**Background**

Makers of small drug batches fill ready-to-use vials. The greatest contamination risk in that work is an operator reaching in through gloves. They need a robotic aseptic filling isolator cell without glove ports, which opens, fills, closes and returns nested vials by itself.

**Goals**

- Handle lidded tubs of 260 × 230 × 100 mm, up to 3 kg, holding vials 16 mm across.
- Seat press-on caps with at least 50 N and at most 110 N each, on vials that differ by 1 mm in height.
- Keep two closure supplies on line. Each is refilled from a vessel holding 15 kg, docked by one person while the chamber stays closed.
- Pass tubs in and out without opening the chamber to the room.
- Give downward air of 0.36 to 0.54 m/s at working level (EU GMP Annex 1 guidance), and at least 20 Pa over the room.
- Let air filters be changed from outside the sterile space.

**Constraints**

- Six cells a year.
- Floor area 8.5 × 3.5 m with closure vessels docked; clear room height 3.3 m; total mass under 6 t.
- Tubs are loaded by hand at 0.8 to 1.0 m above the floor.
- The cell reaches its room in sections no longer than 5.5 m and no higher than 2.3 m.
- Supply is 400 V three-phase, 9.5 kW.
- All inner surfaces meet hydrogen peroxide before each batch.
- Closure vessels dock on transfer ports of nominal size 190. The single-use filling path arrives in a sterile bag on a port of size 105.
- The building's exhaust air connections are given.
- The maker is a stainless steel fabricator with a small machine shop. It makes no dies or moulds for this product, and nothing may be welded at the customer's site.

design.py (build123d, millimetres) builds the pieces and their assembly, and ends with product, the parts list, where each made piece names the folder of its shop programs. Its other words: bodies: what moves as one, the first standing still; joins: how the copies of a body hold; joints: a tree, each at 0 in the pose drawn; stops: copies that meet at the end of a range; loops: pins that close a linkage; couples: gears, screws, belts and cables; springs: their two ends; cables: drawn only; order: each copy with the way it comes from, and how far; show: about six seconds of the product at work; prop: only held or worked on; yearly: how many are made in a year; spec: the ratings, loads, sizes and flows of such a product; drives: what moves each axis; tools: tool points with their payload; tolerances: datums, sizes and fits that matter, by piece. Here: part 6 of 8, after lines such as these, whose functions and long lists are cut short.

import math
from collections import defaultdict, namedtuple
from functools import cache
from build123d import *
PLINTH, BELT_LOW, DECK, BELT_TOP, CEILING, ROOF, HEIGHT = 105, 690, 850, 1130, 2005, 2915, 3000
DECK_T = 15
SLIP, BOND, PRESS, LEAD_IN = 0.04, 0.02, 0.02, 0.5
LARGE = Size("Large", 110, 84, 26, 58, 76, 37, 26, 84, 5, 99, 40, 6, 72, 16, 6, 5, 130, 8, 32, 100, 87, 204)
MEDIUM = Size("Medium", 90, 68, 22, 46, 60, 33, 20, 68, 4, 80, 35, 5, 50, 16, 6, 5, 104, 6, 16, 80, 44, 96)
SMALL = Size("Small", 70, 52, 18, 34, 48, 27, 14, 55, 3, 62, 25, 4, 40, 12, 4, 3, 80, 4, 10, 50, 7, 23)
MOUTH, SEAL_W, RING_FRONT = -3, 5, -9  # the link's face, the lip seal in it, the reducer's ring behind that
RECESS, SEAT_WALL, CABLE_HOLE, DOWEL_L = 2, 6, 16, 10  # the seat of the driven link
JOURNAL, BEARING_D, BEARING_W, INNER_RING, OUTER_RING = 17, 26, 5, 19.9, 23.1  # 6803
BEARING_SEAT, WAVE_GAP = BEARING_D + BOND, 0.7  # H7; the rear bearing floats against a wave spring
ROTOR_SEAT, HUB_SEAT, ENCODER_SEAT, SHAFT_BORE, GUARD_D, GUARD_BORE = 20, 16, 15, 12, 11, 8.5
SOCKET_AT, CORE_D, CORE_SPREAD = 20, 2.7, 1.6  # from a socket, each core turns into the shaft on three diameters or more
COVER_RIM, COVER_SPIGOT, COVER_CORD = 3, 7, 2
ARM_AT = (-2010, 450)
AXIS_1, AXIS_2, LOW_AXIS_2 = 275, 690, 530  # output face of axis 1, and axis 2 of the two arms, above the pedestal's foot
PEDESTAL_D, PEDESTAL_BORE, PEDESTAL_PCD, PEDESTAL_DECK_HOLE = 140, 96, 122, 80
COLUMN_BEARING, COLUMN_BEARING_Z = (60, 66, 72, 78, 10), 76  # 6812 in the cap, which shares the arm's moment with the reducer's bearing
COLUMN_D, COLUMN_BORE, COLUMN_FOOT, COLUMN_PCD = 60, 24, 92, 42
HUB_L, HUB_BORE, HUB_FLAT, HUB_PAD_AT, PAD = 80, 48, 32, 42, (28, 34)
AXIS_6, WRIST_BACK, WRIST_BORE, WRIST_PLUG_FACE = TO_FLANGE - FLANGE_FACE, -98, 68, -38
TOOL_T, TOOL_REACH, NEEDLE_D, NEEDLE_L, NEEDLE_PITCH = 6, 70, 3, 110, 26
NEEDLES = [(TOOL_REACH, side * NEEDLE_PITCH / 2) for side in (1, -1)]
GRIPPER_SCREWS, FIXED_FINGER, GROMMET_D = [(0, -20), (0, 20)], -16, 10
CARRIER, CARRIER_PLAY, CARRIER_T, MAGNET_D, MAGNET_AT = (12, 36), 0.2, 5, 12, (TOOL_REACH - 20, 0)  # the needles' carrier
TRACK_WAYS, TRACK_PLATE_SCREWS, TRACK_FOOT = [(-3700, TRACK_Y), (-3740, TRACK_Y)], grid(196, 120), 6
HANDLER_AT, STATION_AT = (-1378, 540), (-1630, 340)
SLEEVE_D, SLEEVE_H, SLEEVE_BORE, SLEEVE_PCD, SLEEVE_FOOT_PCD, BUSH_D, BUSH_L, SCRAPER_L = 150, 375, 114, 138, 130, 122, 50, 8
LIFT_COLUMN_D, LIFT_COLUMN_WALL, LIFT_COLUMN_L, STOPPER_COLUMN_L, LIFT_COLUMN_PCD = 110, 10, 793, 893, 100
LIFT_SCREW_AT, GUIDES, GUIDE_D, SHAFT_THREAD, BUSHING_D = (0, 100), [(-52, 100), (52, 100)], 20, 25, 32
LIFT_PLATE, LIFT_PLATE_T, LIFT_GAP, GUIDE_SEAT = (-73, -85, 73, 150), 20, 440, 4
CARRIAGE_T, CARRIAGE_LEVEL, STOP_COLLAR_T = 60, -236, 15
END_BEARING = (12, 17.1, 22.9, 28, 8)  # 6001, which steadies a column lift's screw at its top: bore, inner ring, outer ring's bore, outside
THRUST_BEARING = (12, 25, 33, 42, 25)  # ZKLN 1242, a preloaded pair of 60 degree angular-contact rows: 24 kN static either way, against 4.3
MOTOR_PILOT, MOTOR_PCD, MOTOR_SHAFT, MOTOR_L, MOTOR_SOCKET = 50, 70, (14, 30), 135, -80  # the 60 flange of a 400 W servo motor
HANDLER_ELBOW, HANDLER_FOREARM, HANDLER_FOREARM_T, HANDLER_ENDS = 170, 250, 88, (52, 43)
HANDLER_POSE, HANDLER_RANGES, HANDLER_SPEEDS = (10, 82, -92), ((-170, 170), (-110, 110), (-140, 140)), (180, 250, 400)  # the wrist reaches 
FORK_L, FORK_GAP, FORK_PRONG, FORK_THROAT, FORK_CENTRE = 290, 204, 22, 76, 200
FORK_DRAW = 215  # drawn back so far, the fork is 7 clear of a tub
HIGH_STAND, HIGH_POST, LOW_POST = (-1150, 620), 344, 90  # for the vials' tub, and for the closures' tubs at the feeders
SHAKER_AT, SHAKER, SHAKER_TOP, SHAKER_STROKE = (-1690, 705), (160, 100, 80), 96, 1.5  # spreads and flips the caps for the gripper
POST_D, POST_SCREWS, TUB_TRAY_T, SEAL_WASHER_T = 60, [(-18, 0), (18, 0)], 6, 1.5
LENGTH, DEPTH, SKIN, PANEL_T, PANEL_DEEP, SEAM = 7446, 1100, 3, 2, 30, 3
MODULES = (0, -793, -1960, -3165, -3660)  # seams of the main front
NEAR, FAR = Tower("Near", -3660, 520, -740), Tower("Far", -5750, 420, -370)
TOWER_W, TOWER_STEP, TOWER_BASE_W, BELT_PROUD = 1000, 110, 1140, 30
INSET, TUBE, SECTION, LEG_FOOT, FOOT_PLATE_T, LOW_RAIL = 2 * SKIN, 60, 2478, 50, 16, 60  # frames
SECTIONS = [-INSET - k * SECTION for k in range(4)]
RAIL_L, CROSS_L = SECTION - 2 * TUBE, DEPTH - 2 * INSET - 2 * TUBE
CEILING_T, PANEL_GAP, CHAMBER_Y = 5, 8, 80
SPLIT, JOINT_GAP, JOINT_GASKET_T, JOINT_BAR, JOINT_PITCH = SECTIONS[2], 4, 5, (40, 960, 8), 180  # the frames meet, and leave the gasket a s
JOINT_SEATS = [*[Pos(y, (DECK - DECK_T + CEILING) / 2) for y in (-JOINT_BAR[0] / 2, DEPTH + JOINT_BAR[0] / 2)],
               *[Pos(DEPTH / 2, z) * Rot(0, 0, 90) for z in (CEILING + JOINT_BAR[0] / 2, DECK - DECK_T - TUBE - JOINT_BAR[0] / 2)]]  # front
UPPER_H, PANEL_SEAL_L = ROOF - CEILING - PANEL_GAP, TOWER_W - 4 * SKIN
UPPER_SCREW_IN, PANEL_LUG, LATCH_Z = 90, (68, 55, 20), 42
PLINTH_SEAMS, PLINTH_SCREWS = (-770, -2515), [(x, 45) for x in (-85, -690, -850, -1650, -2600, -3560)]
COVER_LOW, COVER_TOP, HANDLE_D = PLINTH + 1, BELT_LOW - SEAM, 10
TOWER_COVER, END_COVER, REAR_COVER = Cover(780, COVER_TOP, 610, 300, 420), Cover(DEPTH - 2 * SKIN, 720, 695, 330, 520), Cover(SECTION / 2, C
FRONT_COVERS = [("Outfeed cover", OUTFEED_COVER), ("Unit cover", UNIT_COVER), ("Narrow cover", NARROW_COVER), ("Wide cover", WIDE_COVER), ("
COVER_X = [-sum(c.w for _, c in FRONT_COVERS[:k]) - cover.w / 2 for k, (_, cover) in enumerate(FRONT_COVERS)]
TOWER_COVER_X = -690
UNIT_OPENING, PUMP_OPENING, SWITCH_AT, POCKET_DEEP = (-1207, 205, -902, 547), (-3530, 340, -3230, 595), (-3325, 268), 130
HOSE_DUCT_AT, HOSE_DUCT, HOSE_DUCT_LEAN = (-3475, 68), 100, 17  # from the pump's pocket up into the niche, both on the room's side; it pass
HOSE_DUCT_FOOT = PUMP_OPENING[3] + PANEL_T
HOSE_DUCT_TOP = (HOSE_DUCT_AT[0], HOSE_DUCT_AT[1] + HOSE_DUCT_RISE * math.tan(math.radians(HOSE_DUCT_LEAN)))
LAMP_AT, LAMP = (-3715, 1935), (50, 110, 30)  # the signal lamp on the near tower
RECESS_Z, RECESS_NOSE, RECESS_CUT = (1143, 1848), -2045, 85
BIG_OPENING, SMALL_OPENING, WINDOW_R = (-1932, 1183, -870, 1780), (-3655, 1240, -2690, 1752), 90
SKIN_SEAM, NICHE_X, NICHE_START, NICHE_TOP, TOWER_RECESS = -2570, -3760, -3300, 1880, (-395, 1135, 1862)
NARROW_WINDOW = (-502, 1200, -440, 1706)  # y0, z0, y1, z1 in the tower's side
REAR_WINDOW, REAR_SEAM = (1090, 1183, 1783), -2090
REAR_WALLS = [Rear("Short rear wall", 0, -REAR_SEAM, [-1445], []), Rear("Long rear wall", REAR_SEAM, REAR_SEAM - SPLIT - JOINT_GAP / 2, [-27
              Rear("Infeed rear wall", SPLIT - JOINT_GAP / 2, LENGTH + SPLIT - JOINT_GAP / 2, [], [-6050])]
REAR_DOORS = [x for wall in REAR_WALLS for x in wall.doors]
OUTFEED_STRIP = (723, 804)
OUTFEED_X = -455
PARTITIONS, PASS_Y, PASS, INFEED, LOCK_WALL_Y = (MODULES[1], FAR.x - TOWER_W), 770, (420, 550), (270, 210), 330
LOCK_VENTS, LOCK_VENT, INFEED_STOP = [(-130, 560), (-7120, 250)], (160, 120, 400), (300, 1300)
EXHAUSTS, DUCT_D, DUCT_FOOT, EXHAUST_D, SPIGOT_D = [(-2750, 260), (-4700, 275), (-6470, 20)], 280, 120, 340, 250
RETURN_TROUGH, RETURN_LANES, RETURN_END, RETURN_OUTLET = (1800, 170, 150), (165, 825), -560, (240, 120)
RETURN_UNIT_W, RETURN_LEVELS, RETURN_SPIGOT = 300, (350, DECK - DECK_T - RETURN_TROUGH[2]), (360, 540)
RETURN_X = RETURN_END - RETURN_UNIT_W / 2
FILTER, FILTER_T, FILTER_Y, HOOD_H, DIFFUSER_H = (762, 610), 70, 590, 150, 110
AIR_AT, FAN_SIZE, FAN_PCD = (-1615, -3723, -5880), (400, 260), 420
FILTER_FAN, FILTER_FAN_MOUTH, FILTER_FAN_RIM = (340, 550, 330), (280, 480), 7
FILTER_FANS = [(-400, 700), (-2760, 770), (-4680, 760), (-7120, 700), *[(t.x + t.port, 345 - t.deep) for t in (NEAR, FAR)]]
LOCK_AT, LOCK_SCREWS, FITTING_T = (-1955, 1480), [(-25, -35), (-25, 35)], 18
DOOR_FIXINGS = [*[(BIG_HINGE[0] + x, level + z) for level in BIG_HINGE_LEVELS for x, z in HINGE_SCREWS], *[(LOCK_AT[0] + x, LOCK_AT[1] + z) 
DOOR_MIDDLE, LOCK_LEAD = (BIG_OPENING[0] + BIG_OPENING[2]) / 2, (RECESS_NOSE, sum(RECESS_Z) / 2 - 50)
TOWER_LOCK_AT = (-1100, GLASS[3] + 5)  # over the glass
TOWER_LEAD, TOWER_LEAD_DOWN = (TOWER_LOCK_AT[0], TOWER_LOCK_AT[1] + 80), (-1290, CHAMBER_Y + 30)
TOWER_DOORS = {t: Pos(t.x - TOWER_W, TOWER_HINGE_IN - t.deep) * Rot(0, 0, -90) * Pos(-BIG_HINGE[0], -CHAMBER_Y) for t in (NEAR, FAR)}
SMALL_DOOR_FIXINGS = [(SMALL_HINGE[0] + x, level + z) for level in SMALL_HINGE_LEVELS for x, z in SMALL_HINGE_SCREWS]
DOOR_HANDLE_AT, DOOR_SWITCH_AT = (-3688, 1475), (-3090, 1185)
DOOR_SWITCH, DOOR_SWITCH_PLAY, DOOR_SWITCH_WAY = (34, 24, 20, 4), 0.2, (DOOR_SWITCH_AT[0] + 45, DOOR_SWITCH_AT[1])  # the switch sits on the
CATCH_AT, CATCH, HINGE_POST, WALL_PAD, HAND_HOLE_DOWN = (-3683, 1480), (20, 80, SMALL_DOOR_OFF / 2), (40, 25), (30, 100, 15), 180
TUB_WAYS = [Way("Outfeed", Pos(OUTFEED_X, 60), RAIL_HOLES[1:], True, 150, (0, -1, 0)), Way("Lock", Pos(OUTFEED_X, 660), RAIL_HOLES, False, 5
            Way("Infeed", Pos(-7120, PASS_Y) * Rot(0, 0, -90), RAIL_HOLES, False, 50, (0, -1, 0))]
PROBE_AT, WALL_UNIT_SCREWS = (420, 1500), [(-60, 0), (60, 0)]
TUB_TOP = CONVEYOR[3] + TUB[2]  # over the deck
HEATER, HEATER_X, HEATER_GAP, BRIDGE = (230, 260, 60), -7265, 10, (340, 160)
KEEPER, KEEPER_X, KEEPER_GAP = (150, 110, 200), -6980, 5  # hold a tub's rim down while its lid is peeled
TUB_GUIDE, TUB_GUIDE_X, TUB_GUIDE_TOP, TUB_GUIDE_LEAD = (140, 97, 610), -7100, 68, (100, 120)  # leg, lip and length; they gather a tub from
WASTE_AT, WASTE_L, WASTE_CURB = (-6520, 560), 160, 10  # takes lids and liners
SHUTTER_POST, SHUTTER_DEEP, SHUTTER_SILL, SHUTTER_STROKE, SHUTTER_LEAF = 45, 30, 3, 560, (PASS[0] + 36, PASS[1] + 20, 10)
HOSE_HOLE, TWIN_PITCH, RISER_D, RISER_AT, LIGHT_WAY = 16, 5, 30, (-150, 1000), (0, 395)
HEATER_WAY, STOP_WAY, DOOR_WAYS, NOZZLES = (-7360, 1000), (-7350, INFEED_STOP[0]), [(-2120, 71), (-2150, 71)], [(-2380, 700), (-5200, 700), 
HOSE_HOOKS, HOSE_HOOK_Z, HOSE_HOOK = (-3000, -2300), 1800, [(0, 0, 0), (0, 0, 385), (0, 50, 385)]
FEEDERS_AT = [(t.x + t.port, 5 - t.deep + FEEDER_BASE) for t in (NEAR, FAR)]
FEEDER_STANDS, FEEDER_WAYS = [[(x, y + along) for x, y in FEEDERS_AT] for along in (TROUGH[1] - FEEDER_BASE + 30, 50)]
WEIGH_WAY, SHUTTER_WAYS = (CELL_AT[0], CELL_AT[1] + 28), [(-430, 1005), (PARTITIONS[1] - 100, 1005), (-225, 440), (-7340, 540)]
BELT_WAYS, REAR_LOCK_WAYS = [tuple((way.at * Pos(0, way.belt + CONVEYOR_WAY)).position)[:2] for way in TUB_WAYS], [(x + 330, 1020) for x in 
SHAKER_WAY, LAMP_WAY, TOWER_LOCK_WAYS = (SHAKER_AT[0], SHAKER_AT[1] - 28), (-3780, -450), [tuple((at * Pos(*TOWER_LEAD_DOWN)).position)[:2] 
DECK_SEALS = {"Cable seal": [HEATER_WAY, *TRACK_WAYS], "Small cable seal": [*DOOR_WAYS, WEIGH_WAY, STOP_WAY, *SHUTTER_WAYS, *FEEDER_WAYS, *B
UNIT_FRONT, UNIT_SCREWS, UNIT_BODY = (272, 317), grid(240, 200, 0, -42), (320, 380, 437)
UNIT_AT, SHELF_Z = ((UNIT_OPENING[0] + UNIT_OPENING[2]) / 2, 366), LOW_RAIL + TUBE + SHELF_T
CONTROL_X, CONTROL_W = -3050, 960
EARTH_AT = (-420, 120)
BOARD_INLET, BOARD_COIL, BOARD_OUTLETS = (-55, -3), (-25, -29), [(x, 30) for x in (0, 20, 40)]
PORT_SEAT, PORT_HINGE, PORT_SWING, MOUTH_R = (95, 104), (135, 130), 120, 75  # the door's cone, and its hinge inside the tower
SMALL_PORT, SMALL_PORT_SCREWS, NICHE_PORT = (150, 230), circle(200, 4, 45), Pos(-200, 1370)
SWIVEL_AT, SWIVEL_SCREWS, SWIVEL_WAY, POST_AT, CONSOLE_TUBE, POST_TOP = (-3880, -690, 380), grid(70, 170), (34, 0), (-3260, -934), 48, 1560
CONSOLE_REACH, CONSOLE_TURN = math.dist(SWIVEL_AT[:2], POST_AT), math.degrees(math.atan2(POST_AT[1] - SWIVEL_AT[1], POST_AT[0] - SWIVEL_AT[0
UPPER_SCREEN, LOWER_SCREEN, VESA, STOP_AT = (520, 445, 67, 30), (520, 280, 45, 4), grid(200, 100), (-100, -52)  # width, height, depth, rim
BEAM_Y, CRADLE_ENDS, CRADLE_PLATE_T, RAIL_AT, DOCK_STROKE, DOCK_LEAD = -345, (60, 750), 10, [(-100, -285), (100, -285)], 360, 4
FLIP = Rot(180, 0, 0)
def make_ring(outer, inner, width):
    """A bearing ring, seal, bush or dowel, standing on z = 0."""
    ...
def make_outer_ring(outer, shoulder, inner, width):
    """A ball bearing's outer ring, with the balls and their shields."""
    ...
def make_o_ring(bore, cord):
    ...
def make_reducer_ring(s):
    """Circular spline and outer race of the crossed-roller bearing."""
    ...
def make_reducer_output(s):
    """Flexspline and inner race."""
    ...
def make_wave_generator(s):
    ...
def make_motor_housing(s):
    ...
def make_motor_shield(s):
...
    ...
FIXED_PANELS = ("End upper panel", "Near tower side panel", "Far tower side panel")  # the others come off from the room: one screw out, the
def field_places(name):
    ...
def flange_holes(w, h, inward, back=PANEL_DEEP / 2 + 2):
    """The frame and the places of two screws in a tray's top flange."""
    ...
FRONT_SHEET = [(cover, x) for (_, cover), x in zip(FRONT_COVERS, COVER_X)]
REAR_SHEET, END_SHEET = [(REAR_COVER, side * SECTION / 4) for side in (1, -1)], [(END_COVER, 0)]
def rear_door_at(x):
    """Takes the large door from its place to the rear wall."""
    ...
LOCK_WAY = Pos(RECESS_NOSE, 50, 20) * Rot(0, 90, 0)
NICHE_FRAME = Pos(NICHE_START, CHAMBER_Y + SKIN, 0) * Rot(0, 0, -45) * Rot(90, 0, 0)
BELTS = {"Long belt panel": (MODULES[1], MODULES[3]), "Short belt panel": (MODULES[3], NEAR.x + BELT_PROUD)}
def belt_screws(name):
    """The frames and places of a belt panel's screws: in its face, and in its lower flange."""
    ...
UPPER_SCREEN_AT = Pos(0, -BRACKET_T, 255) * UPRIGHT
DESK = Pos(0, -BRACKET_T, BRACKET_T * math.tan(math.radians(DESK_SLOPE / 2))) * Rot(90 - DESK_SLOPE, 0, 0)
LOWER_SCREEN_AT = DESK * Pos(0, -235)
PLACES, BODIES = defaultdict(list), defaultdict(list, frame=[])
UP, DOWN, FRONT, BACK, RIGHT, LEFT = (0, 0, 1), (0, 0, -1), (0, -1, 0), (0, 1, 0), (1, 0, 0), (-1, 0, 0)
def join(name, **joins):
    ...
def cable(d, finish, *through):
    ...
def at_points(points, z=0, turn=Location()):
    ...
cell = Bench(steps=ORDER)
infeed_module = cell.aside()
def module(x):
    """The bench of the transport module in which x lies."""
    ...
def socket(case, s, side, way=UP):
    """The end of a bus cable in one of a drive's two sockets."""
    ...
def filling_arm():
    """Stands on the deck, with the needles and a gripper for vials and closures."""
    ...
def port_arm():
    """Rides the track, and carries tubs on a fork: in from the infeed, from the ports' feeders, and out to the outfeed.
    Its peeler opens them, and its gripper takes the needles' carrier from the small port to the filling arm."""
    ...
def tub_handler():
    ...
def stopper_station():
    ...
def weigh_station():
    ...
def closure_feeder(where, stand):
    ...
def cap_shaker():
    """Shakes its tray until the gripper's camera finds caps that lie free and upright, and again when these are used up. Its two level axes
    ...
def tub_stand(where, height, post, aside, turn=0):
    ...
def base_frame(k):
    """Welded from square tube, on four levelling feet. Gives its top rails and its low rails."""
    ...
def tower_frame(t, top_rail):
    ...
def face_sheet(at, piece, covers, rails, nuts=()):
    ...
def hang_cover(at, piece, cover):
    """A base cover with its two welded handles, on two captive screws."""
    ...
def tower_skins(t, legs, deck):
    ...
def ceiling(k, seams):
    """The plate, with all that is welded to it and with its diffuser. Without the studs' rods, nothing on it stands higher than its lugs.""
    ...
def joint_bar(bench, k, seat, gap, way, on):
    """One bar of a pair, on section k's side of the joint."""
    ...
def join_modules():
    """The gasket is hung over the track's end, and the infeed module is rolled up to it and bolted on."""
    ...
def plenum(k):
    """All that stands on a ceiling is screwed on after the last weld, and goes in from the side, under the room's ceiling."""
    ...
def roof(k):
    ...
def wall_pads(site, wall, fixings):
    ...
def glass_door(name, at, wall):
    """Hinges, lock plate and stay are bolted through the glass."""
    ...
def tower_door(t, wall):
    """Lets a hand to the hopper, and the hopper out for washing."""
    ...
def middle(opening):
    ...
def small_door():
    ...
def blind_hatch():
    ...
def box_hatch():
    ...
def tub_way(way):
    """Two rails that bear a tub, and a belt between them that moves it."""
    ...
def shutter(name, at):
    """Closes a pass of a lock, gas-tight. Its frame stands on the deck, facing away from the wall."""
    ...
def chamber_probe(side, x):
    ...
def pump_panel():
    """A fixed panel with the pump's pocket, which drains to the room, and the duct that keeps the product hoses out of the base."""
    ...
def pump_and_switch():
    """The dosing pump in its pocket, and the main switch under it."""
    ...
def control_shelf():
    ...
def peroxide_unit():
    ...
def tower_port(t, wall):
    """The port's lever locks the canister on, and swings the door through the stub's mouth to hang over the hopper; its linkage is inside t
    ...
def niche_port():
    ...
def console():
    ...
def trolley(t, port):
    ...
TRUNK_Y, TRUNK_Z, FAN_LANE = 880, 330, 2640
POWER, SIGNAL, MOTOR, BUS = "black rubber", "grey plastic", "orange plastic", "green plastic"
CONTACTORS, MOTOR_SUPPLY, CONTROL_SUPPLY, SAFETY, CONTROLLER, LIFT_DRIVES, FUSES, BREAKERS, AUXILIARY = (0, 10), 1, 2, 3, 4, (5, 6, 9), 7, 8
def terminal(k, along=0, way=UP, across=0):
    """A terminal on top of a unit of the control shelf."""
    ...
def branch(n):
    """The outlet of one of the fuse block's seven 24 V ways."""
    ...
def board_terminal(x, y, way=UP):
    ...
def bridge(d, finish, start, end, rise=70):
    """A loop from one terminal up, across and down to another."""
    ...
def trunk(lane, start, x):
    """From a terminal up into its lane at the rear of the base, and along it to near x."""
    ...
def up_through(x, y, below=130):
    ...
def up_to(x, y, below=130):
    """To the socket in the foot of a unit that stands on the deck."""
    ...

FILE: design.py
def wire_supplies():
    x, z = SWITCH_AT
    cable(16, POWER, cell.via((x - 240, 125, 0), UP), cell.via((x - 200, 125, z + 20), (1, 0, 1)), cell.via((x - 60, 125, z + 20), RIGHT), cell.via((x - 8, 70, z + 8), FRONT))
    cable(5, "#8fb339 plastic", cell.via((x - 232, 125, 150), UP), cell.via((x - 190, 122, 190), RIGHT), cell.via((CONTROL_X + EARTH_AT[0] - 5, EARTH_AT[1], SHELF_Z + 1), DOWN))
    end = terminal(BREAKERS, -20, DOWN)
    cable(12, POWER, cell.via((x + 10, 70, z - 9), BACK), cell.via((x + 40, (70 + end[1][1]) / 2, z + 45), BACK), end)
    bridge(12, POWER, terminal(BREAKERS, -30), terminal(CONTACTORS[0], -30), 110)
    bridge(12, POWER, terminal(CONTACTORS[0], 30), terminal(CONTACTORS[1], -30))
    bridge(12, POWER, terminal(CONTACTORS[1], 30), terminal(MOTOR_SUPPLY, -100))
    bridge(8, POWER, terminal(BREAKERS, -10), terminal(CONTROL_SUPPLY, -40), 100)
    bridge(8, POWER, terminal(BREAKERS, 30), terminal(AUXILIARY, -40), 90)
    for k, finish in enumerate(("red plastic", "black plastic")):
        bridge(11, finish, terminal(MOTOR_SUPPLY, 110 - 14 * k), terminal(FUSES, -20 + 12 * k), 130)
    for k, finish in enumerate(("blue plastic", "white plastic")):
        bridge(7, finish, terminal(CONTROL_SUPPLY, 30 + 14 * k), terminal(FUSES, 25, across=-30 - 14 * k), 110)
    for n, end in enumerate((board_terminal(*BOARD_INLET), *[terminal(AUXILIARY, -25, across=pole) for pole in (16, 0, -16)], terminal(CONTROLLER, -40), terminal(SAFETY, -20))):
        bridge(6, "blue plastic", branch(n), end, 80)
    for end in (*[terminal(k, 0) for k in (*CONTACTORS, *LIFT_DRIVES)], terminal(AUXILIARY, -10), terminal(FUSES, 18), board_terminal(*BOARD_COIL)):
        bridge(4, "yellow plastic", terminal(SAFETY, -40), end, 130)
    for n, outlet in enumerate(BOARD_OUTLETS):
        bridge(4, "blue plastic", board_terminal(*outlet), terminal(FUSES, 10 * n - 5), 40)
    for end in (terminal(FUSES, 25), terminal(AUXILIARY, 0), terminal(SAFETY, 0), *[terminal(k, 30) for k in LIFT_DRIVES]):
        bridge(5, BUS, terminal(CONTROLLER, -55), end)
    for k in LIFT_DRIVES:
        bridge(8, "red plastic", terminal(FUSES, -28), terminal(k, 60))

def wire_robots():
    x, y = ARM_AT
    cable(9, MOTOR, *trunk(0, terminal(FUSES, 30), x), *up_through(x, y + SOCKET_AT), socket(filling_base, LARGE, 1))
    for lane, start, (x, y) in zip((1, 2), (terminal(FUSES, 30), terminal(LIFT_DRIVES[2], -30)), TRACK_WAYS):
        cable(10, MOTOR, *trunk(lane, start, x), *up_to(x, y))
    x, y, z = handler_socket[1]
    cable(9, MOTOR, *trunk(2, terminal(FUSES, 30), x - 150), cell.via((x - 140, y + 60, 240), FRONT), cell.via((x - 60, y, 200), RIGHT), cell.via((x, y, 290), UP), handler_socket)
    for lane, k, end in zip((3, 4), LIFT_DRIVES, (stopper_motor, handler_motor)):
        x, y, z = end[1]
        cable(9, MOTOR, *trunk(lane, terminal(k, -30), x + 100), cell.via((x + 90, y + 90, z + 30), FRONT), end)
    for start, (x, y) in [*[(terminal(AUXILIARY, 15), way) for way in (*FEEDER_WAYS, *BELT_WAYS, SHAKER_WAY)], (terminal(CONTROLLER, 20), WEIGH_WAY)]:
        cable(5, SIGNAL, *trunk(5, start, x), cell.via((x, (y + TRUNK_Y) / 2, 560), (0, -1, 1)), *up_to(x, y, 200))
    x, y = LAMP_WAY
    cable(4, SIGNAL, *trunk(5, terminal(CONTROLLER, 10), x), cell.via((x, 400, 560), FRONT), *up_through(x, y), cell.via((x, y, LAMP_AT[1] - 150), UP), cell.via((LAMP_AT[0], y, LAMP_AT[1] - 10), (0, -1, 0.5)),
          cell.via((LAMP_AT[0], 18 - NEAR.deep, LAMP_AT[1]), FRONT))


def wire_filling_path():
    """One sterile single-use set: aseptic connector, filter, a Y piece and two hoses, which lie in the pump's twin head and are welded through the beta bag's tail to the needles' carrier.
    The operator docks the bag and lets connector, filter and Y piece down the duct; the port arm opens the port, grips the carrier and draws it out, lays the hoses over their hooks and hands it to the filling arm."""
    (x, z), (duct_x, duct_y), port = middle(PUMP_OPENING), HOSE_DUCT_AT, cell.on(NICHE_FRAME * NICHE_PORT)
    cable(6, SIGNAL, terminal(AUXILIARY, 25), cell.via((x + 60, 330, z), FRONT), cell.via((x, POCKET_DEEP + 1, z), FRONT))
    head, white = POCKET_DEEP - 75, "white rubber"
    cable(5, white, cell.via((x + 125, 10, z - 110), BACK), cell.via((x + 115, head, z - 70), UP), cell.via((x + 66, head, z - 30), LEFT))
    for side, (nx, ny) in zip((1, -1), NEEDLES):
        off = TWIN_PITCH / 2 * side
        hooks = [cell.via((hook, CHAMBER_Y + HOSE_HOOK[1][2] - 20 + off, HOSE_HOOK_Z + HANDLE_D / 2 + 2), RIGHT) for hook in HOSE_HOOKS]
        cable(4, white, cell.via((x - 66, head + off, z + 25), LEFT), cell.via((duct_x, head + off, z + 65), UP), cell.via((duct_x, duct_y + off, HOSE_DUCT_FOOT), (0, 0.3, 1)),
              cell.via((duct_x, HOSE_DUCT_TOP[1] + off, DECK), UP), cell.via((-3625 + off, 125, 1255), (-0.2, -0.2, 1)), cell.via((-3640 + off, 55, 1330), (0, -1, 0.8)), port.via((off, 0, 250), DOWN), port.via((off, 0, -90), DOWN), cell.via((-3180, 400 + off, 1480), (1, 0.2, 1.2)), *hooks,
              cell.via((-1950, 720 + off, 1790), (1, 0.3, -0.3)), needle_tool.via((nx + 25, ny, -200), UP), needle_tool.via((nx, ny, -18), UP))


def wire_air():
    (x, y), lane = RISER_AT, DEPTH - 50
    fans = [(at + side * FILTER[0] / 2, FILTER_Y, CEILING + FILTER_T + HOOD_H + FAN_SIZE[1]) for at in AIR_AT for side in (1, -1)]
    fans += [(fx, fy + 200, CEILING + FILTER_FAN[2]) for fx, fy in FILTER_FANS] + [(vx, vy + 70, CEILING + LOCK_VENT[2]) for vx, vy in LOCK_VENTS]
    lights = [(at + LIGHT_WAY[0], FILTER_Y + LIGHT_WAY[1], CEILING - CEILING_T) for at in AIR_AT]
    for d, finish, start, (dx, dy), level, ends in ((10, POWER, trunk(6, terminal(BREAKERS, 10), x), (-5, 0), FAN_LANE, fans), (5, BUS, trunk(8, terminal(CONTROLLER, 30), x), (6, -4), FAN_LANE - 20, fans),
                                                    (5, "blue plastic", trunk(7, branch(6), x), (6, 4), 2400, lights)):
        cable(d, finish, *start, *up_through(x + dx, y + dy), cell.via((x + dx, y + dy, CEILING + 20), UP), cell.via((x - 60, lane, level), LEFT), cell.via((min(ends)[0] + 120, lane, level), LEFT))
        for ex, ey, ez in ends:
            down = ex + dx * (ends is fans)
            cable(d / 2 + 1, finish, cell.via((min(ex + 120, x - 60), lane, level), LEFT), cell.via((down, (ey + lane) / 2, level - 30), (0, -1, -0.3)), cell.via((down, ey, ez), DOWN))
        for ex, ey in EXHAUSTS * (ends is fans):
            cable(d / 2 + 1, finish, cell.via((ex + 120, lane, level), LEFT), cell.via((ex, lane - 150, level), FRONT), cell.via((ex, ey + EXHAUST_D / 2, level), FRONT))
    for (x, y), at in zip(SHUTTER_WAYS, SHUTTERS.values()):  # 24 V from the third contactor, the bus, and the position switch's two channels
        post = (at.inverse() * Pos(x, y, DECK)).position.X
        cable(5, SIGNAL, *trunk(8, terminal(AUXILIARY, 35), x), *up_through(x, y), cell.on(at).via((post, 120, SHUTTER_DEEP), DOWN))
    for wall, side in ((PARTITIONS[0] + SKIN, 1), (PARTITIONS[1], -1)):
        post = PASS_Y - PASS[0] / 2 - SHUTTER_POST
        cable(5, SIGNAL, cell.via((wall + side * 20, post, PROBE_AT[1] + 60), FRONT), cell.via((wall + side * 45, PROBE_AT[0] + 35, PROBE_AT[1] + 25), (0, -1, -0.6)), cell.via((wall + side * 12, *PROBE_AT), (-side, 0, 0)),
              cell.via((wall - side * SKIN, *PROBE_AT), (-side, 0, 0)))
    (x, y), level = HEATER_WAY, DECK + TUB_TOP + HEATER_GAP + HEATER[2] / 2
    cable(10, POWER, *trunk(6, terminal(AUXILIARY, 40), x), *up_through(x, y), cell.via((x, y - 10, level - 70), (0, -0.3, 1)), cell.via((x, PASS_Y + HEATER[0] / 2, level), FRONT))
    rear = 22 + UNIT_BODY[1]
    for d, finish, start, x in ((8, POWER, terminal(AUXILIARY, 40), UNIT_AT[0]), (5, BUS, terminal(CONTROLLER, 40), UNIT_AT[0] - 30)):
        cable(d, finish, *trunk(9, start, x), cell.via((x, 700, TRUNK_Z), FRONT), cell.via((x, rear, TRUNK_Z), FRONT))
    x, y = RETURN_X - RETURN_UNIT_W / 2, RETURN_LANES[1]
    for d, finish, start, z in ((8, POWER, terminal(BREAKERS, 20), 420), (5, BUS, terminal(CONTROLLER, 45), 450)):
        cable(d, finish, *trunk(9, start, x - 150), cell.via((x - 110, y + 30, z - 20), (1, -1, 1)), cell.via((x, y, z), RIGHT))
    for k, (x, y) in enumerate(NOZZLES):  # peroxide, in PTFE hose, over the controls' hood or under the return unit
        z, way = 480 + 15 * k, math.copysign(1, x - UNIT_AT[0])
        level = z + 100 if way < 0 else RETURN_LEVELS[0] - 80
        cable(5, "white plastic", cell.via((UNIT_AT[0] + 60, rear, z), BACK), cell.via((UNIT_AT[0] + 60 + 160 * way, 790, level), (way, 0, 0)), cell.via((x - 200 * way, 790, level), (way, 0, 0)),
              cell.via((x, y, DECK - 130), UP), cell.via((x, y, DECK - DECK_T - 15), UP))


def wire_safety():
    (x, y), lock_z = DOOR_WAYS[0], LOCK_LEAD[1]
    cable(4, "yellow plastic", *trunk(10, terminal(SAFETY, 20), x), cell.via((x, 400, 560), FRONT), *up_through(x, y, 200), cell.via((x + 10, 62, lock_z - 80), UP), cell.via((RECESS_NOSE - 15, 61.5, lock_z), RIGHT), cell.via((LOCK_AT[0] - 50, 61.5, lock_z), RIGHT))
    (x, y), (way_x, z) = DOOR_WAYS[1], DOOR_SWITCH_WAY
    cable(4, "yellow plastic", *trunk(11, terminal(SAFETY, 30), x), cell.via((x, 400, 560), FRONT), *up_through(x, y, 200), cell.via((x - 120, 50, z), LEFT), cell.via((way_x + 40, 50, z), LEFT),
          cell.via((way_x, 10, z), FRONT), cell.via((way_x, 0, z), FRONT), cell.via((way_x - 14, -14, z), LEFT), cell.via((DOOR_SWITCH_AT[0] + DOOR_SWITCH[0] / 2, -14, z), LEFT))
    for door, (x, y) in zip(REAR_DOORS, REAR_LOCK_WAYS):
        site = cell.on(rear_door_at(door))
        cable(4, "yellow plastic", *trunk(10, terminal(SAFETY, 10), x), *up_through(x, y), site.via((RECESS_NOSE, CHAMBER_Y + 40, 1100), UP), site.via((RECESS_NOSE, CHAMBER_Y + 20, lock_z), FRONT),
              site.via((RECESS_NOSE, CHAMBER_Y - 4, lock_z), FRONT), site.via((LOCK_AT[0] - 50, 61.5, lock_z), RIGHT))
    for at, (x, y) in zip(TOWER_DOORS.values(), TOWER_LOCK_WAYS):
        site, (lead_x, lead_z) = cell.on(at), TOWER_LEAD
        cable(4, "yellow plastic", *trunk(10, terminal(SAFETY, -10), x), cell.via((x, 750, 400), FRONT), cell.via((x, 350, 560), FRONT), *up_through(x, y), site.via((*TOWER_LEAD_DOWN, lead_z - 60), UP),
              site.via((lead_x - 50, CHAMBER_Y + 50, lead_z), RIGHT), site.via((lead_x, CHAMBER_Y + 8, lead_z), FRONT), site.via((lead_x, CHAMBER_Y - 4, lead_z), FRONT), site.via((lead_x, CHAMBER_Y - 22, TOWER_LOCK_AT[1] + 50), DOWN))
    x, y = STOP_WAY
    cable(4, "yellow plastic", *trunk(11, terminal(SAFETY, 40), x), cell.via((x, (y + TRUNK_Y) / 2, 560), (0, -1, 1)), *up_through(x, y), cell.via((x, y, INFEED_STOP[1] - 50), UP), infeed_stop.via((0, 0, -45), UP))
    x, wall, top = SWIVEL_AT[0] + SWIVEL_WAY[0], SKIN - NEAR.deep - TOWER_STEP, POST_TOP - SWIVEL_AT[2]
    ends = [(terminal(SAFETY, 45), "yellow plastic", console_head.on(DESK * Pos(*STOP_AT)).via((0, 0, -45), UP)), (terminal(CONTROLLER, 50), SIGNAL, console_head.on(UPPER_SCREEN_AT).via((180, 40, 0), UP)),
            (terminal(CONTROLLER, 55), SIGNAL, console_head.on(LOWER_SCREEN_AT).via((180, 40, 0), UP))]
    for k, (start, finish, end) in enumerate(ends):
        z, reach = 5 * (k - 1), CONSOLE_REACH + 5 * (k - 1)
        behind = Vector(*end[1]) - Vector(*end[2]) * 70
        cable(4, finish, *trunk(9 + k, start, x + 60), cell.via((x + 60, 300, SWIVEL_AT[2] + z), FRONT), cell.via((x, wall + 60, SWIVEL_AT[2] + z), FRONT), cell.via((x, wall - 12, SWIVEL_AT[2] + z), FRONT), console_arm.via((24, 22, z), FRONT),
              console_arm.via((44, 2, z), RIGHT), console_arm.via((CONSOLE_REACH - 100, 0, z), RIGHT), console_arm.via((reach, 0, 100), UP), console_arm.via((reach, 0, top + 6), UP), console_arm.via((reach, 45, top + 35), BACK),
              console_arm.via((reach, 70, top - 40), DOWN), ["console", [round(v, 3) for v in behind], end[2]], end)


# Frames and decks
top_rails, low_rails, end_rails = zip(*[base_frame(k) for k in range(3)])
join(end_rails[1][0], weld=end_rails[0][1])
for k, rail in ((1, end_rails[1][1]), (2, end_rails[2][0])):
    joint_bar(module(AIR_AT[k]), k, JOINT_SEATS[3], 0, DOWN, rail)
tower_legs = [tower_frame(t, top_rails[k][0]) for k, t in ((1, NEAR), (2, FAR))]
control_shelf()
peroxide_unit()
filling_deck = cell.aside()
decks = [filling_deck.put("Deck A", Pos(0, 0, DECK), weld=top_rails[0])]
troughs = filling_deck.put("Return trough", *[Pos(RETURN_END - RETURN_TROUGH[0] / 2, y, RETURN_LEVELS[1]) * FLIP for y in RETURN_LANES], way=DOWN, weld=decks[0])
cell.fit(decks[0], filling_deck, UP, 200)
cell.put("Return unit", Pos(RETURN_X, 0), way=BACK, travel=DEPTH, weld=troughs)
decks.append(cell.put("Deck B", Pos(0, 0, DECK), weld=[*top_rails[1], decks[0]]))
decks.append(infeed_module.put("Deck C", Pos(0, 0, DECK), weld=top_rails[2]))
waste = infeed_module.on(Pos(*WASTE_AT, DECK + WASTE_CURB - WASTE_L))
waste.put("Waste port", weld=decks[2])
waste.detour((0, 0, -90), (0, DEPTH, 0))

# Chamber and skins, welded
front_sheet = face_sheet(FRONT_FACE, "Front face sheet", FRONT_SHEET, [top_rails[0][0], top_rails[1][0]], PLINTH_SCREWS)
pump_panel()
rear_sheets = [face_sheet(face_of("rear", SECTIONS[k] - SECTION / 2, DEPTH, 0), "Rear face sheet", REAR_SHEET, top_rails[k][1]) for k in range(3)]
ENDS = [("right", 0, RIGHT), ("left", -LENGTH, LEFT)]
end_sheets = [face_sheet(face_of(side, x, DEPTH / 2, 0), "End face sheet", END_SHEET, rail) for (side, x, _), rail in zip(ENDS, (end_rails[0][0], end_rails[2][1]))]
for (side, x, way), sheet, y in zip(ENDS, end_sheets, (DEPTH - SKIN, SKIN)):
    module(x).put("End plinth", face_of(side, x, y, 0), way=way, weld=sheet)
partitions = [module(x).put("Partition", face_of("right", x, 0, 0), weld=deck) for x, deck in zip(PARTITIONS, (decks[0], decks[2]))]
chamber_wall = cell.put("Chamber wall", face_of("front", 0, CHAMBER_Y, 0), weld=[decks[0], decks[1], partitions[0]])
lock_wall = cell.put("Lock wall", face_of("front", 0, LOCK_WALL_Y + SKIN, 0), weld=[decks[0], partitions[0]])
wall_pads(cell, chamber_wall, DOOR_FIXINGS)
for x in HOSE_HOOKS:
    pad = cell.put("Wall pad", face_of("front", x, CHAMBER_Y + SKIN, HOSE_HOOK_Z + 20), way=BACK, weld=chamber_wall)
    cell.put("Hose hook", face_of("rear", x, CHAMBER_Y + SKIN + WALL_PAD[2], HOSE_HOOK_Z), way=BACK, weld=pad)
lock_deck = infeed_module.on(Pos(0, PASS_Y, DECK))
lock_deck.put("Tub guide", *[Pos(TUB_GUIDE_X, 0) * Rot(0, 0, turn) for turn in (0, 180)], weld=decks[2])
lock_deck.put("Heater bridge", Pos(HEATER_X, 0) * Rot(0, 0, 90), weld=decks[2])
lock_deck.put("Tub keeper", *[Pos(KEEPER_X, 0) * Rot(0, 0, turn) for turn in (90, -90)], weld=decks[2])
hinge_post = cell.put("Hinge post", face_of("front", SMALL_DOOR_FIXINGS[0][0], SKIN, 0), way=FRONT, weld=decks[1])
niche_side = cell.put("Niche side", face_of("left", NICHE_X, SKIN, 0), weld=[decks[1], chamber_wall])
niche_wall = cell.put("Niche wall", NICHE_FRAME, weld=[decks[1], chamber_wall, niche_side])
cell.put("Niche lid", Pos(NICHE_X, CHAMBER_Y + SKIN, NICHE_TOP), weld=[niche_side, niche_wall, chamber_wall])
for turn in (Location(), FLIP):
    cell.put("Big reveal", face_of("front", 0, (CHAMBER_Y + SKIN) / 2, sum(RECESS_Z) / 2) * turn, way=FRONT, travel=100, weld=chamber_wall)
for turn in (0, 180):
    cell.put("Small reveal", face_of("front", (SMALL_OPENING[0] + SMALL_OPENING[2]) / 2, (CHAMBER_Y + SKIN) / 2, (SMALL_OPENING[1] + SMALL_OPENING[3]) / 2) * Rot(0, 0, turn), way=FRONT, travel=100, weld=chamber_wall)
outfeed_skin = cell.put("Outfeed skin", FRONT_FACE, way=FRONT, weld=[front_sheet, partitions[0]])
cell.put("Outfeed strip", face_of("front", 0, 0, OUTFEED_STRIP[0]), way=FRONT, weld=front_sheet)
sill_skin = cell.put("Sill skin", FRONT_FACE, way=FRONT, weld=front_sheet)
pier_skin = cell.put("Pier skin", FRONT_FACE, way=FRONT, weld=[front_sheet, hinge_post])
lintel = cell.put("Lintel skin", face_of("front", MODULES[1] - 1, 0, RECESS_Z[1]), way=FRONT, weld="Big reveal-1")
door_skin = cell.put("Door skin", FRONT_FACE, way=FRONT, weld=[front_sheet, niche_side])
gap_skin = cell.put("Gap skin", face_of("front", NEAR.x - TOWER_W, 0, 0), way=FRONT, weld=decks[1])
far_gap_skin = infeed_module.put("Far gap skin", FRONT_FACE, way=FRONT, weld=decks[2])
infeed_skin = infeed_module.put("Infeed skin", face_of("front", FAR.x - TOWER_W, 0, 0), way=FRONT, weld=[decks[2], partitions[1]])
cell.put("Recess pan", face_of("left", NICHE_X, (TOWER_RECESS[0] - PANEL_T + 2 * PANEL_T) / 2, sum(TOWER_RECESS[1:]) / 2) * Rot(0, 0, 180), way=FRONT, weld=door_skin)
(near_base, near_wall), (_, far_wall) = [tower_skins(t, legs, deck) for t, legs, deck in zip((NEAR, FAR), tower_legs, decks[1:])]
join(near_wall, weld=["Recess pan-1", gap_skin])
join(far_wall, weld=[far_gap_skin, infeed_skin])
rear_walls, door_posts = [], []
for rear, sheet, deck, walls in zip(REAR_WALLS, rear_sheets, decks, (partitions[:1], ["Short rear wall-1"], partitions[1:])):
    rear_walls.append(module(rear.right).put(rear.name, face_of("front", rear.right, DEPTH, 0), way=BACK, weld=[sheet, *walls]))
    for x in rear.doors:
        site = module(x).on(rear_door_at(x))
        door_posts.append(site.put("Hinge post", face_of("front", DOOR_FIXINGS[0][0], CHAMBER_Y + SKIN, 0), way=BACK, weld=[rear_walls[-1], deck]))
        wall_pads(site, rear_walls[-1], DOOR_FIXINGS[4:])
for k, skin in ((1, gap_skin), (2, far_gap_skin)):
    for seat, way, wall in zip(JOINT_SEATS, (FRONT, BACK), (skin, rear_walls[k])):
        joint_bar(module(AIR_AT[k]), k, seat, JOINT_GAP, way, wall)
end_skins = [module(x).put(piece, face_of(side, x, DEPTH / 2, 0), way=way, weld=[sheet, *walls])
             for (side, x, way), sheet, piece, walls in zip(ENDS, end_sheets, ("Outfeed end skin", "Infeed end skin"), ([lock_wall, rear_walls[0]], [infeed_skin, rear_walls[2]]))]
belt_frames = {name: face_of("front", (a + b) / 2, -BELT_PROUD, (BELT_TOP + BELT_LOW) / 2) for name, (a, b) in BELTS.items()}
for name, skins in zip(BELTS, ((sill_skin, pier_skin, door_skin), (door_skin, door_skin))):
    for at, points in belt_screws(name):
        for place, skin in zip(at_points(points, -PANEL_T), skins):
            cell.put("Belt lug", belt_frames[name] * at * place, way=FRONT, travel=40, weld=skin)
cell.on(face_of("front", 0, (CHAMBER_Y + SKIN) / 2, sum(RECESS_Z) / 2) * FLIP * LOCK_WAY).put("Grommet", Pos(0, 0, -5), travel=15, press="Big reveal-2")
for piece, places in DECK_SEALS.items():
    for x, y in places:
        module(x).put(piece, Pos(x, y, DECK - DECK_T), travel=20, press=decks[sum(x < end for end in SECTIONS[1:3])])
cell.put("Riser grommet", Pos(*RISER_AT, DECK - DECK_T), travel=20, press=decks[0])
for x, y in NOZZLES:
    module(x).put("Peroxide nozzle", Pos(x, y, DECK), travel=40)
cell.on(FRONT_FACE).put("Grommet", Pos(*DOOR_SWITCH_WAY, -4.5), travel=15, press=door_skin)
cell.on(FRONT_FACE).put("Door sensor", Pos(*DOOR_SWITCH_AT), glue=door_skin)
blind_hatch()
box_hatch()
ports = [tower_port(NEAR, near_wall), tower_port(FAR, far_wall)]
niche_port()
for way in TUB_WAYS:
    tub_way(way)
heater = lock_deck.on(Pos(HEATER_X, 0, TUB_TOP + HEATER_GAP + HEATER[2]) * Rot(0, 0, 90) * FLIP)
heater.put("Lid heater")
lock_deck.detour((230, 0, 0), (0, 0, 1000))
heater.screws("Button", 6, 16, WALL_UNIT_SCREWS, -SKIN, -1)
SHUTTERS = {"outfeed shutter": face_of("right", PARTITIONS[0] + SKIN, PASS_Y, DECK), "infeed shutter": face_of("left", PARTITIONS[1], PASS_Y, DECK),
            "outer outfeed shutter": face_of("rear", OUTFEED_X, LOCK_WALL_Y + SKIN, DECK), "outer infeed shutter": face_of("right", SKIN - LENGTH, PASS_Y, DECK)}
for name, at in SHUTTERS.items():
    shutter(name, at)
chamber_probe("left", PARTITIONS[0])
chamber_probe("right", PARTITIONS[1] + SKIN)
infeed_stop = infeed_module.on(face_of("left", -LENGTH, *INFEED_STOP))
infeed_stop.put("Stop button")
infeed_stop.put("Stop button nut", Pos(0, 0, -SKIN) * FLIP, way=DOWN, travel=45)
lamp = cell.on(face_of("front", LAMP_AT[0], -NEAR.deep, LAMP_AT[1]))
lamp.put("Signal lamp")
lamp.put("Stop button nut", Pos(0, 0, -SKIN) * FLIP, way=DOWN, travel=30)
pump_and_switch()
cell.put("Inner pane", face_of("front", 0, CHAMBER_Y + SKIN, 0), glue=chamber_wall)
cell.detour((0, 30, 0), (250, 0, 0), (0, 500, 0), (0, 0, 800))
port_arm()
tub_stand(HIGH_STAND, HIGH_POST, "High post", 700, 90)
cap_shaker()
for where, stand in zip(FEEDERS_AT, FEEDER_STANDS):
    closure_feeder(where, stand)
weigh_station()
stopper_motor = stopper_station()
handler_motor, handler_socket = tub_handler()
needle_tool, filling_base = filling_arm()
# The ceilings close the two modules at the works. These are then bolted together, and the plenum is built on them, as again on site
ceiling(0, [rear_walls[0], lintel, chamber_wall, partitions[0], lock_wall, end_skins[0]])
ceiling(1, [rear_walls[1], "Ceiling A-1", near_wall, chamber_wall, niche_side, gap_skin, door_posts[0]])
ceiling(2, [rear_walls[2], far_wall, partitions[1], far_gap_skin, infeed_skin, end_skins[1], door_posts[1]])
join_modules()
for k in range(3):
    plenum(k)

# Upper panels, roofs, belts and base covers
seal_level = CEILING + PANEL_GAP / 2
seals = [(-SKIN - (k + 0.5) * PANEL_SEAL_L, 13, section) for k, section in enumerate("AABB")]
for x, y, section in (*seals, (NEAR.x - TOWER_W / 2, 13 - NEAR.deep, "B"), (FAR.x - TOWER_W / 2, 13 - FAR.deep, "C"), ((NEAR.x - TOWER_W + FAR.x) / 2, 13, "C")):
    cell.put("Short panel seal", Pos(x, y, seal_level) * Rot(0, 90, 0) * Rot(0, 0, 90), way=FRONT, travel=30, glue=f"Ceiling {section}-1")
for name, w, at in upper_panels():
    group = cell.aside(at)
    panel = group.put(name)
    top, points = flange_holes(w, UPPER_H, UPPER_SCREW_IN)
    if name in FIXED_PANELS:
        group.on(top).clinch(points, -PANEL_T, panel)
    grilles = [group.put("Grille", Pos(x, y, -PANEL_T), travel=10, weld=panel) for x, y in field_places(name)]
    for grille, (x, y) in zip(grilles, field_places(name)):
        group.put("Inlet filter mat", Pos(x, y, -PANEL_T - 10), way=DOWN, travel=40, glue=grille)
    if name in FIXED_PANELS:
        cell.on(at).fit(panel, group, BACK, UPPER_H + 20)
    else:
        cell.on(at).fit(panel, group, UP, 60)
        cell.on(at).screws("Button", 5, 12, [(0, LATCH_Z - PANEL_GAP - UPPER_H / 2)])
for k in range(3):
    roof(k)
for name in BELTS:
    face = cell.on(belt_frames[name])
    if name == "Long belt panel":
        group = face.aside()
        panel = group.put(name)
        group.put("Long belt strip", way=DOWN, weld=panel)
        face.fit(panel, group, UP, 50)
    else:
        face.put(name, travel=50)
    for at, points in belt_screws(name):
        face.on(at).screws("Button", 5, 12, points)
for piece in ("Outfeed plinth", "Front plinth"):
    cell.put(piece, FRONT_FACE, way=FRONT)
cell.on(FRONT_FACE).screws("Button", 6, 16, PLINTH_SCREWS)
for (piece, cover), x in zip(FRONT_COVERS[:-1], COVER_X):
    hang_cover(face_of("front", x, 0, 0), piece, cover)
for t in (NEAR, FAR):
    hang_cover(face_of("front", t.x + TOWER_COVER_X, -t.deep - TOWER_STEP, 0), "Tower cover", TOWER_COVER)
for side, x, _ in ENDS:
    hang_cover(face_of(side, x, DEPTH / 2, 0), "End cover", END_COVER)
for k in range(6):
    hang_cover(face_of("rear", SECTIONS[0] - (k + 0.5) * REAR_COVER.w, DEPTH, 0), "Rear cover" if k else "Vent cover", REAR_COVER)

# Glass and console
for rear, wall in zip(REAR_WALLS, rear_walls):
    for x in rear.panes:
        cell.put("Rear pane", face_of("rear", x, DEPTH, sum(REAR_WINDOW[1:]) / 2), way=BACK, glue=wall)
    for x in rear.doors:
        cell.put("Grommet", face_of("rear", x + DOOR_MIDDLE - LOCK_LEAD[0], DEPTH - 6, LOCK_LEAD[1]), way=BACK, travel=15, press=wall)
        glass_door(f"rear door {REAR_DOORS.index(x) + 1}", rear_door_at(x), wall)
cell.put("Tower pane", face_of("right", NEAR.x, *middle(NARROW_WINDOW)), way=RIGHT, glue=near_wall)
glass_door("large door", Location(), chamber_wall)
tower_door(NEAR, near_wall)
tower_door(FAR, far_wall)
small_door()
console_arm, console_head = console()
trolley(NEAR, ports[0])
trolley(FAR, ports[1])
wire_supplies()
wire_robots()
wire_filling_path()
wire_air()
wire_safety()


def pose(arm, *angles):
    return {f"{arm} axis {k + 1}": angle for k, angle in enumerate(angles)}


def handler(lift, turn, elbow, wrist):
    """From the links' own angles."""
    return {"handler lift": lift, "handler turn": round(turn - HANDLER_POSE[0], 2), "handler elbow": round(HANDLER_POSE[1] - elbow, 2), "handler wrist": round(HANDLER_POSE[2] - wrist, 2)}


def fork_at_stand(lift, back):
    """The handler's fork in line with the tub on the high stand, drawn back from it so far."""
    x, y = HIGH_STAND[0] - HANDLER_AT[0], HIGH_STAND[1] - HANDLER_AT[1] - FORK_CENTRE - back
    elbow = math.acos((x * x + y * y - HANDLER_ELBOW ** 2 - HANDLER_FOREARM ** 2) / (2 * HANDLER_ELBOW * HANDLER_FOREARM))
    turn = math.atan2(y, x) - math.atan2(HANDLER_FOREARM * math.sin(elbow), HANDLER_ELBOW + HANDLER_FOREARM * math.cos(elbow))
    return handler(lift, math.degrees(turn), math.degrees(elbow), 90 - math.degrees(turn + elbow))


def both(joint, value):
    return {f"{t.name.lower()} {joint}": value for t in (NEAR, FAR)}


def shutters(lift):
    return {"infeed shutter": lift, "outfeed shutter": lift}


UNDER_RIM, DRAWN_BACK = -145, DOCK_STROKE / DOCK_LEAD * 360
SHOW = [
    (1, {**pose("filling arm", 0, 3, -2, 0, -1, 0), **pose("port arm", 0, 12, -15, 0, 3, 0), **handler(0, -30, 108, -33), **both("port door", PORT_SWING), **shutters(280), "track": -900, "gripper": 20, "port gripper": 20, "shaker": SHAKER_STROKE, "stopper lift": -95, "pump": 720}),
    (1, {**pose("filling arm", 0, -18, 6, 0, 12, 0), **pose("port arm", -30, 35, -20, 0, -15, 30), **fork_at_stand(0, 0), **both("port door", 0), **shutters(560), "track": -1800, "gripper": -5, "port gripper": 0, "shaker": -SHAKER_STROKE, "stopper lift": 120, "pump": 1440}),
    (1, {**pose("filling arm", 25, -18, 6, 30, 12, -90), **pose("port arm", -5, 10, -10, 15, 10, 0), **fork_at_stand(0, FORK_DRAW), **both("trolley dock wheel", DRAWN_BACK), **shutters(280), "track": -900, "gripper": 20, "shaker": 0}),
    (1, {**pose("filling arm", 0, 0, 0, 0, 0, 0), **pose("port arm", 0, 0, 0, 0, 0, 0), **fork_at_stand(UNDER_RIM, FORK_DRAW), **both("trolley lift", 180), **shutters(0), "track": 0, "gripper": 0, "stopper lift": 0}),
    *[(0.4, {**fork_at_stand(UNDER_RIM, FORK_DRAW * (1 - k / 5)), "outer infeed shutter": 112 * k, "outer outfeed shutter": 112 * k, **{f"{way.name.lower()} belt": 90 * k for way in TUB_WAYS}}) for k in range(1, 6)],
]


def copies(piece, shape):
    return [at * shape for at in PLACES[piece]]


if __name__ == "__main__":
    assembly = Compound(children=[
        *copies("Large reducer ring", make_reducer_ring(LARGE)),  # Large reducer ring
        *copies("Large reducer output", make_reducer_output(LARGE)),  # Large reducer output
        *copies("Large wave generator", make_wave_generator(LARGE)),  # Large wave generator
        *copies("Large stator", make_stator(LARGE)),  # Large stator
        *copies("Large rotor", make_rotor(LARGE)),  # Large rotor
        *copies("Large lip seal", make_ring(LARGE.ring, LARGE.out - SLIP, SEAL_W)),  # Large lip seal
        *copies("Large cover ring", make_o_ring(82, COVER_CORD)),  # Large cover ring
        *copies("Dowel 5x10", make_ring(LARGE.dowel, 0, DOWEL_L)),  # Dowel 5x10
        *copies("Large motor housing", make_motor_housing(LARGE)),  # Large motor housing
        *copies("Large motor shield", make_motor_shield(LARGE)),  # Large motor shield
        *copies("Large rotor shaft", make_rotor_shaft(LARGE)),  # Large rotor shaft
        *copies("Large cable guard", make_cable_guard(LARGE)),  # Large cable guard
        *copies("Large cover", make_round_cover(LARGE)),  # Large cover
        *copies("Medium reducer ring", make_reducer_ring(MEDIUM)),  # Medium reducer ring
        *copies("Medium reducer output", make_reducer_output(MEDIUM)),  # Medium reducer output
        *copies("Medium wave generator", make_wave_generator(MEDIUM)),  # Medium wave generator
        *copies("Medium stator", make_stator(MEDIUM)),  # Medium stator
        *copies("Medium rotor", make_rotor(MEDIUM)),  # Medium rotor
        *copies("Medium lip seal", make_ring(MEDIUM.ring, MEDIUM.out - SLIP, SEAL_W)),  # Medium lip seal
        *copies("Medium cover ring", make_o_ring(66, COVER_CORD)),  # Medium cover ring
        *copies("Medium motor housing", make_motor_housing(MEDIUM)),  # Medium motor housing
        *copies("Medium motor shield", make_motor_shield(MEDIUM)),  # Medium motor shield
        *copies("Medium rotor shaft", make_rotor_shaft(MEDIUM)),  # Medium rotor shaft
        *copies("Medium cable guard", make_cable_guard(MEDIUM)),  # Medium cable guard
        *copies("Medium cover", make_round_cover(MEDIUM)),  # Medium cover
        *copies("Small reducer ring", make_reducer_ring(SMALL)),  # Small reducer ring
        *copies("Small reducer output", make_reducer_output(SMALL)),  # Small reducer output
        *copies("Small wave generator", make_wave_generator(SMALL)),  # Small wave generator
        *copies("Small stator", make_stator(SMALL)),  # Small stator
        *copies("Small rotor", make_rotor(SMALL)),  # Small rotor
        *copies("Small lip seal", make_ring(SMALL.ring, SMALL.out - SLIP, SEAL_W)),  # Small lip seal
        *copies("Small cover ring", make_o_ring(53, COVER_CORD)),  # Small cover ring
        *copies("Dowel 3x10", make_ring(SMALL.dowel, 0, DOWEL_L)),  # Dowel 3x10
        *copies("Small motor housing", make_motor_housing(SMALL)),  # Small motor housing
        *copies("Small motor shield", make_motor_shield(SMALL)),  # Small motor shield
        *copies("Small rotor shaft", make_rotor_shaft(SMALL)),  # Small rotor shaft
        *copies("Small cable guard", make_cable_guard(SMALL)),  # Small cable guard
        *copies("Small cover", make_round_cover(SMALL)),  # Small cover
        *copies("Rotor bearing inner ring", make_ring(INNER_RING, JOURNAL, BEARING_W)),  # Rotor bearing inner ring
        *copies("Rotor bearing outer ring", make_outer_ring(BEARING_D, OUTER_RING, INNER_RING, BEARING_W)),  # Rotor bearing outer ring
        *copies("Wave spring", make_ring(BEARING_D - 0.2, 21, WAVE_GAP)),  # Wave spring
        *copies("Brake", make_brake()),  # Brake
        *copies("Brake disc", make_ring(34, HUB_SEAT, 6)),  # Brake disc
        *copies("Encoder ring", make_ring(30, ENCODER_SEAT, 3)),  # Encoder ring
        *copies("Servo drive", make_servo_drive()),  # Servo drive
        *copies("Pedestal", make_pedestal()),  # Pedestal
        *copies("Pedestal cap", make_pedestal_cap()),  # Pedestal cap
        *copies("Column bearing inner ring", make_ring(COLUMN_BEARING[1], COLUMN_BEARING[0], COLUMN_BEARING[4])),  # Column bearing inner ring
        *copies("Column bearing outer ring", make_outer_ring(COLUMN_BEARING[3], COLUMN_BEARING[2], COLUMN_BEARING[1], COLUMN_BEARING[4])),  # Column bearing outer ring
        PLACES["Arm column"][0] * make_arm_column(AXIS_2),  # Arm column-1
        PLACES["Short arm column"][0] * make_arm_column(LOW_AXIS_2),  # Short arm column-1
        PLACES["Track plate"][0] * make_track_plate(),  # Track plate-1
        PLACES["Track"][0] * make_track(),  # Track-1
        PLACES["Track runner"][0] * make_runner(),  # Track runner-1
        *copies("Gripper", make_gripper()),  # Gripper
        *copies("Gripper finger", make_gripper_finger()),  # Gripper finger
        *copies("Grommet", make_ring(GROMMET_D, 4.1, TOOL_T)),  # Grommet
        *copies("Column collar", make_column_collar()),  # Column collar
        *copies("Shoulder", make_shoulder()),  # Shoulder
        *copies("Upper arm", make_upper_arm()),  # Upper arm
        *copies("Upper arm lid", make_upper_arm_lid()),  # Upper arm lid
        *copies("Elbow", make_elbow()),  # Elbow
        *copies("Forearm hub", make_forearm_hub()),  # Forearm hub
        *copies("Forearm", make_forearm()),  # Forearm
        *copies("Forearm lid", make_forearm_lid()),  # Forearm lid
        *copies("Wrist", make_wrist()),  # Wrist
        *copies("Wrist side cap", make_wrist_cap(HUB_BORE, 7)),  # Wrist side cap
        *copies("Wrist rear cap", make_wrist_cap(WRIST_BORE, 9)),  # Wrist rear cap
        *copies("Tool flange", make_tool_flange()),  # Tool flange
        PLACES["Tool bar"][0] * make_tool_bar(),  # Tool bar-1
        *copies("Tool pilot", make_tool_pilot()),  # Tool pilot
        PLACES["Carrier magnet"][0] * make_ring(MAGNET_D - SLIP, 0, TOOL_T),  # Carrier magnet-1
        PLACES["Lid peeler"][0] * make_peeler(),  # Lid peeler-1
        PLACES["Filling needle"][0] * make_filling_needles(),  # Filling needle-1
        *copies("Column seal", make_ring(72, COLUMN_D - SLIP, 8)),  # Column seal
        *copies("Pedestal ring", make_o_ring(PEDESTAL_D - 6, 3)),  # Pedestal ring
        *copies("Sleeve", make_sleeve()),  # Sleeve
        PLACES["Sleeve cap"][0] * make_sleeve_cap(),  # Sleeve cap-1
        *copies("Lift top plate", make_lift_top_plate()),  # Lift top plate
        *copies("Lift bottom plate", make_lift_bottom_plate()),  # Lift bottom plate
        PLACES["Handler carriage"][0] * make_carriage(True),  # Handler carriage-1
        PLACES["Stopper carriage"][0] * make_carriage(False),  # Stopper carriage-1
        *copies("Column foot", make_column_foot()),  # Column foot
        PLACES["Lift column"][0] * make_lift_column(LIFT_COLUMN_L),  # Lift column-1
        PLACES["Stopper column"][0] * make_lift_column(STOPPER_COLUMN_L),  # Stopper column-1
        *copies("Lantern", make_lantern()),  # Lantern
        PLACES["Head collar"][0] * make_head_collar(),  # Head collar-1
        PLACES["Head base"][0] * make_head_base(),  # Head base-1
        PLACES["Handler head"][0] * make_handler_head(),  # Handler head-1
        PLACES["Head lid"][0] * make_head_lid(),  # Head lid-1
        PLACES["Handler forearm"][0] * make_handler_forearm(),  # Handler forearm-1
        PLACES["Handler lid"][0] * make_handler_lid(),  # Handler lid-1
        PLACES["Fork"][0] * make_fork(),  # Fork-1
        PLACES["Port fork"][0] * make_port_fork(),  # Port fork-1
        PLACES["Station table"][0] * make_station_table(),  # Station table-1
        PLACES["Comb"][0] * make_comb(),  # Comb-1
        *copies("Stopper pin", make_stopper_pin()),  # Stopper pin
        *copies("Pin spring", make_pin_spring()),  # Pin spring
        *copies("Shoulder screw", make_shoulder_screw()),  # Shoulder screw
        *copies("Anvil", make_anvil()),  # Anvil
        PLACES["High post"][0] * make_post(HIGH_POST),  # High post-1
        *copies("Low post", make_post(LOW_POST)),  # Low post
        PLACES["Shaker base"][0] * make_shaker_base(),  # Shaker base-1
        PLACES["Shaker platform"][0] * make_shaker_platform(),  # Shaker platform-1
        *copies("Tub tray", make_tub_tray()),  # Tub tray
        PLACES["Tub"][0] * make_tub(True),  # Tub-1
        *copies("Closure tub", make_tub(False)),  # Closure tub
        PLACES["Weigh cell"][0] * make_weigh_cell(),  # Weigh cell-1
        *copies("Lift guide", make_guide_shaft(LIFT_GAP + 2 * GUIDE_SEAT)),  # Lift guide
        *copies("Ball bushing", make_ring(BUSHING_D, GUIDE_D + 0.02, CARRIAGE_T)),  # Ball bushing
        *copies("Column bush", make_ring(BUSH_D, LIFT_COLUMN_D + 0.05, BUSH_L)),  # Column bush
        *copies("Scraper ring", make_ring(BUSH_D, LIFT_COLUMN_D - 2 * SLIP, SCRAPER_L)),  # Scraper ring
        *copies("Sleeve ring", make_o_ring(SLEEVE_D - 6, 3)),  # Sleeve ring
        *copies("Lift screw", make_ball_screw(LIFT_PLATE_T + LIFT_GAP)),  # Lift screw
        *copies("Screw lock nut", make_ring(21, 12, 8)),  # Screw lock nut
        *copies("Lift screw nut", make_screw_nut()),  # Lift screw nut
        *copies("Screw bearing inner ring", make_ring(END_BEARING[1], END_BEARING[0], END_BEARING[4])),  # Screw bearing inner ring
        *copies("Screw bearing outer ring", make_outer_ring(END_BEARING[3], END_BEARING[2], END_BEARING[1], END_BEARING[4])),  # Screw bearing outer ring
        *copies("Thrust bearing inner ring", make_ring(THRUST_BEARING[1], THRUST_BEARING[0], THRUST_BEARING[4])),  # Thrust bearing inner ring
        *copies("Thrust bearing outer ring", make_outer_ring(THRUST_BEARING[3], THRUST_BEARING[2], THRUST_BEARING[1], THRUST_BEARING[4])),  # Thrust bearing outer ring
        *copies("Coupling", make_coupling()),  # Coupling
        *copies("Lift motor", make_lift_motor()),  # Lift motor
        *copies("Lift motor shaft", make_ring(MOTOR_SHAFT[0], 0, 60 + MOTOR_SHAFT[1])),  # Lift motor shaft
        *copies("Stop collar", make_ring(40, GUIDE_D - SLIP, STOP_COLLAR_T)),  # Stop collar
        *copies("Cable seal", make_ring(HOSE_HOLE, 10.1, DECK_T)),  # Cable seal
        *copies("Small cable seal", make_ring(HOSE_HOLE, 5.1, DECK_T)),  # Small cable seal
        *copies("Seal washer", make_ring(11, 6.1, SEAL_WASHER_T)),  # Seal washer
        *copies("Closure feeder", make_feeder()),  # Closure feeder
        *copies("Leg", make_tube(TUBE, DECK - DECK_T - LEG_FOOT)),  # Leg
        *copies("Long rail", make_tube(TUBE, RAIL_L)),  # Long rail
        *copies("Cross rail", make_tube(TUBE, CROSS_L)),  # Cross rail
        *copies("Foot plate", make_foot_plate()),  # Foot plate
        *copies("Levelling foot", make_levelling_foot()),  # Levelling foot
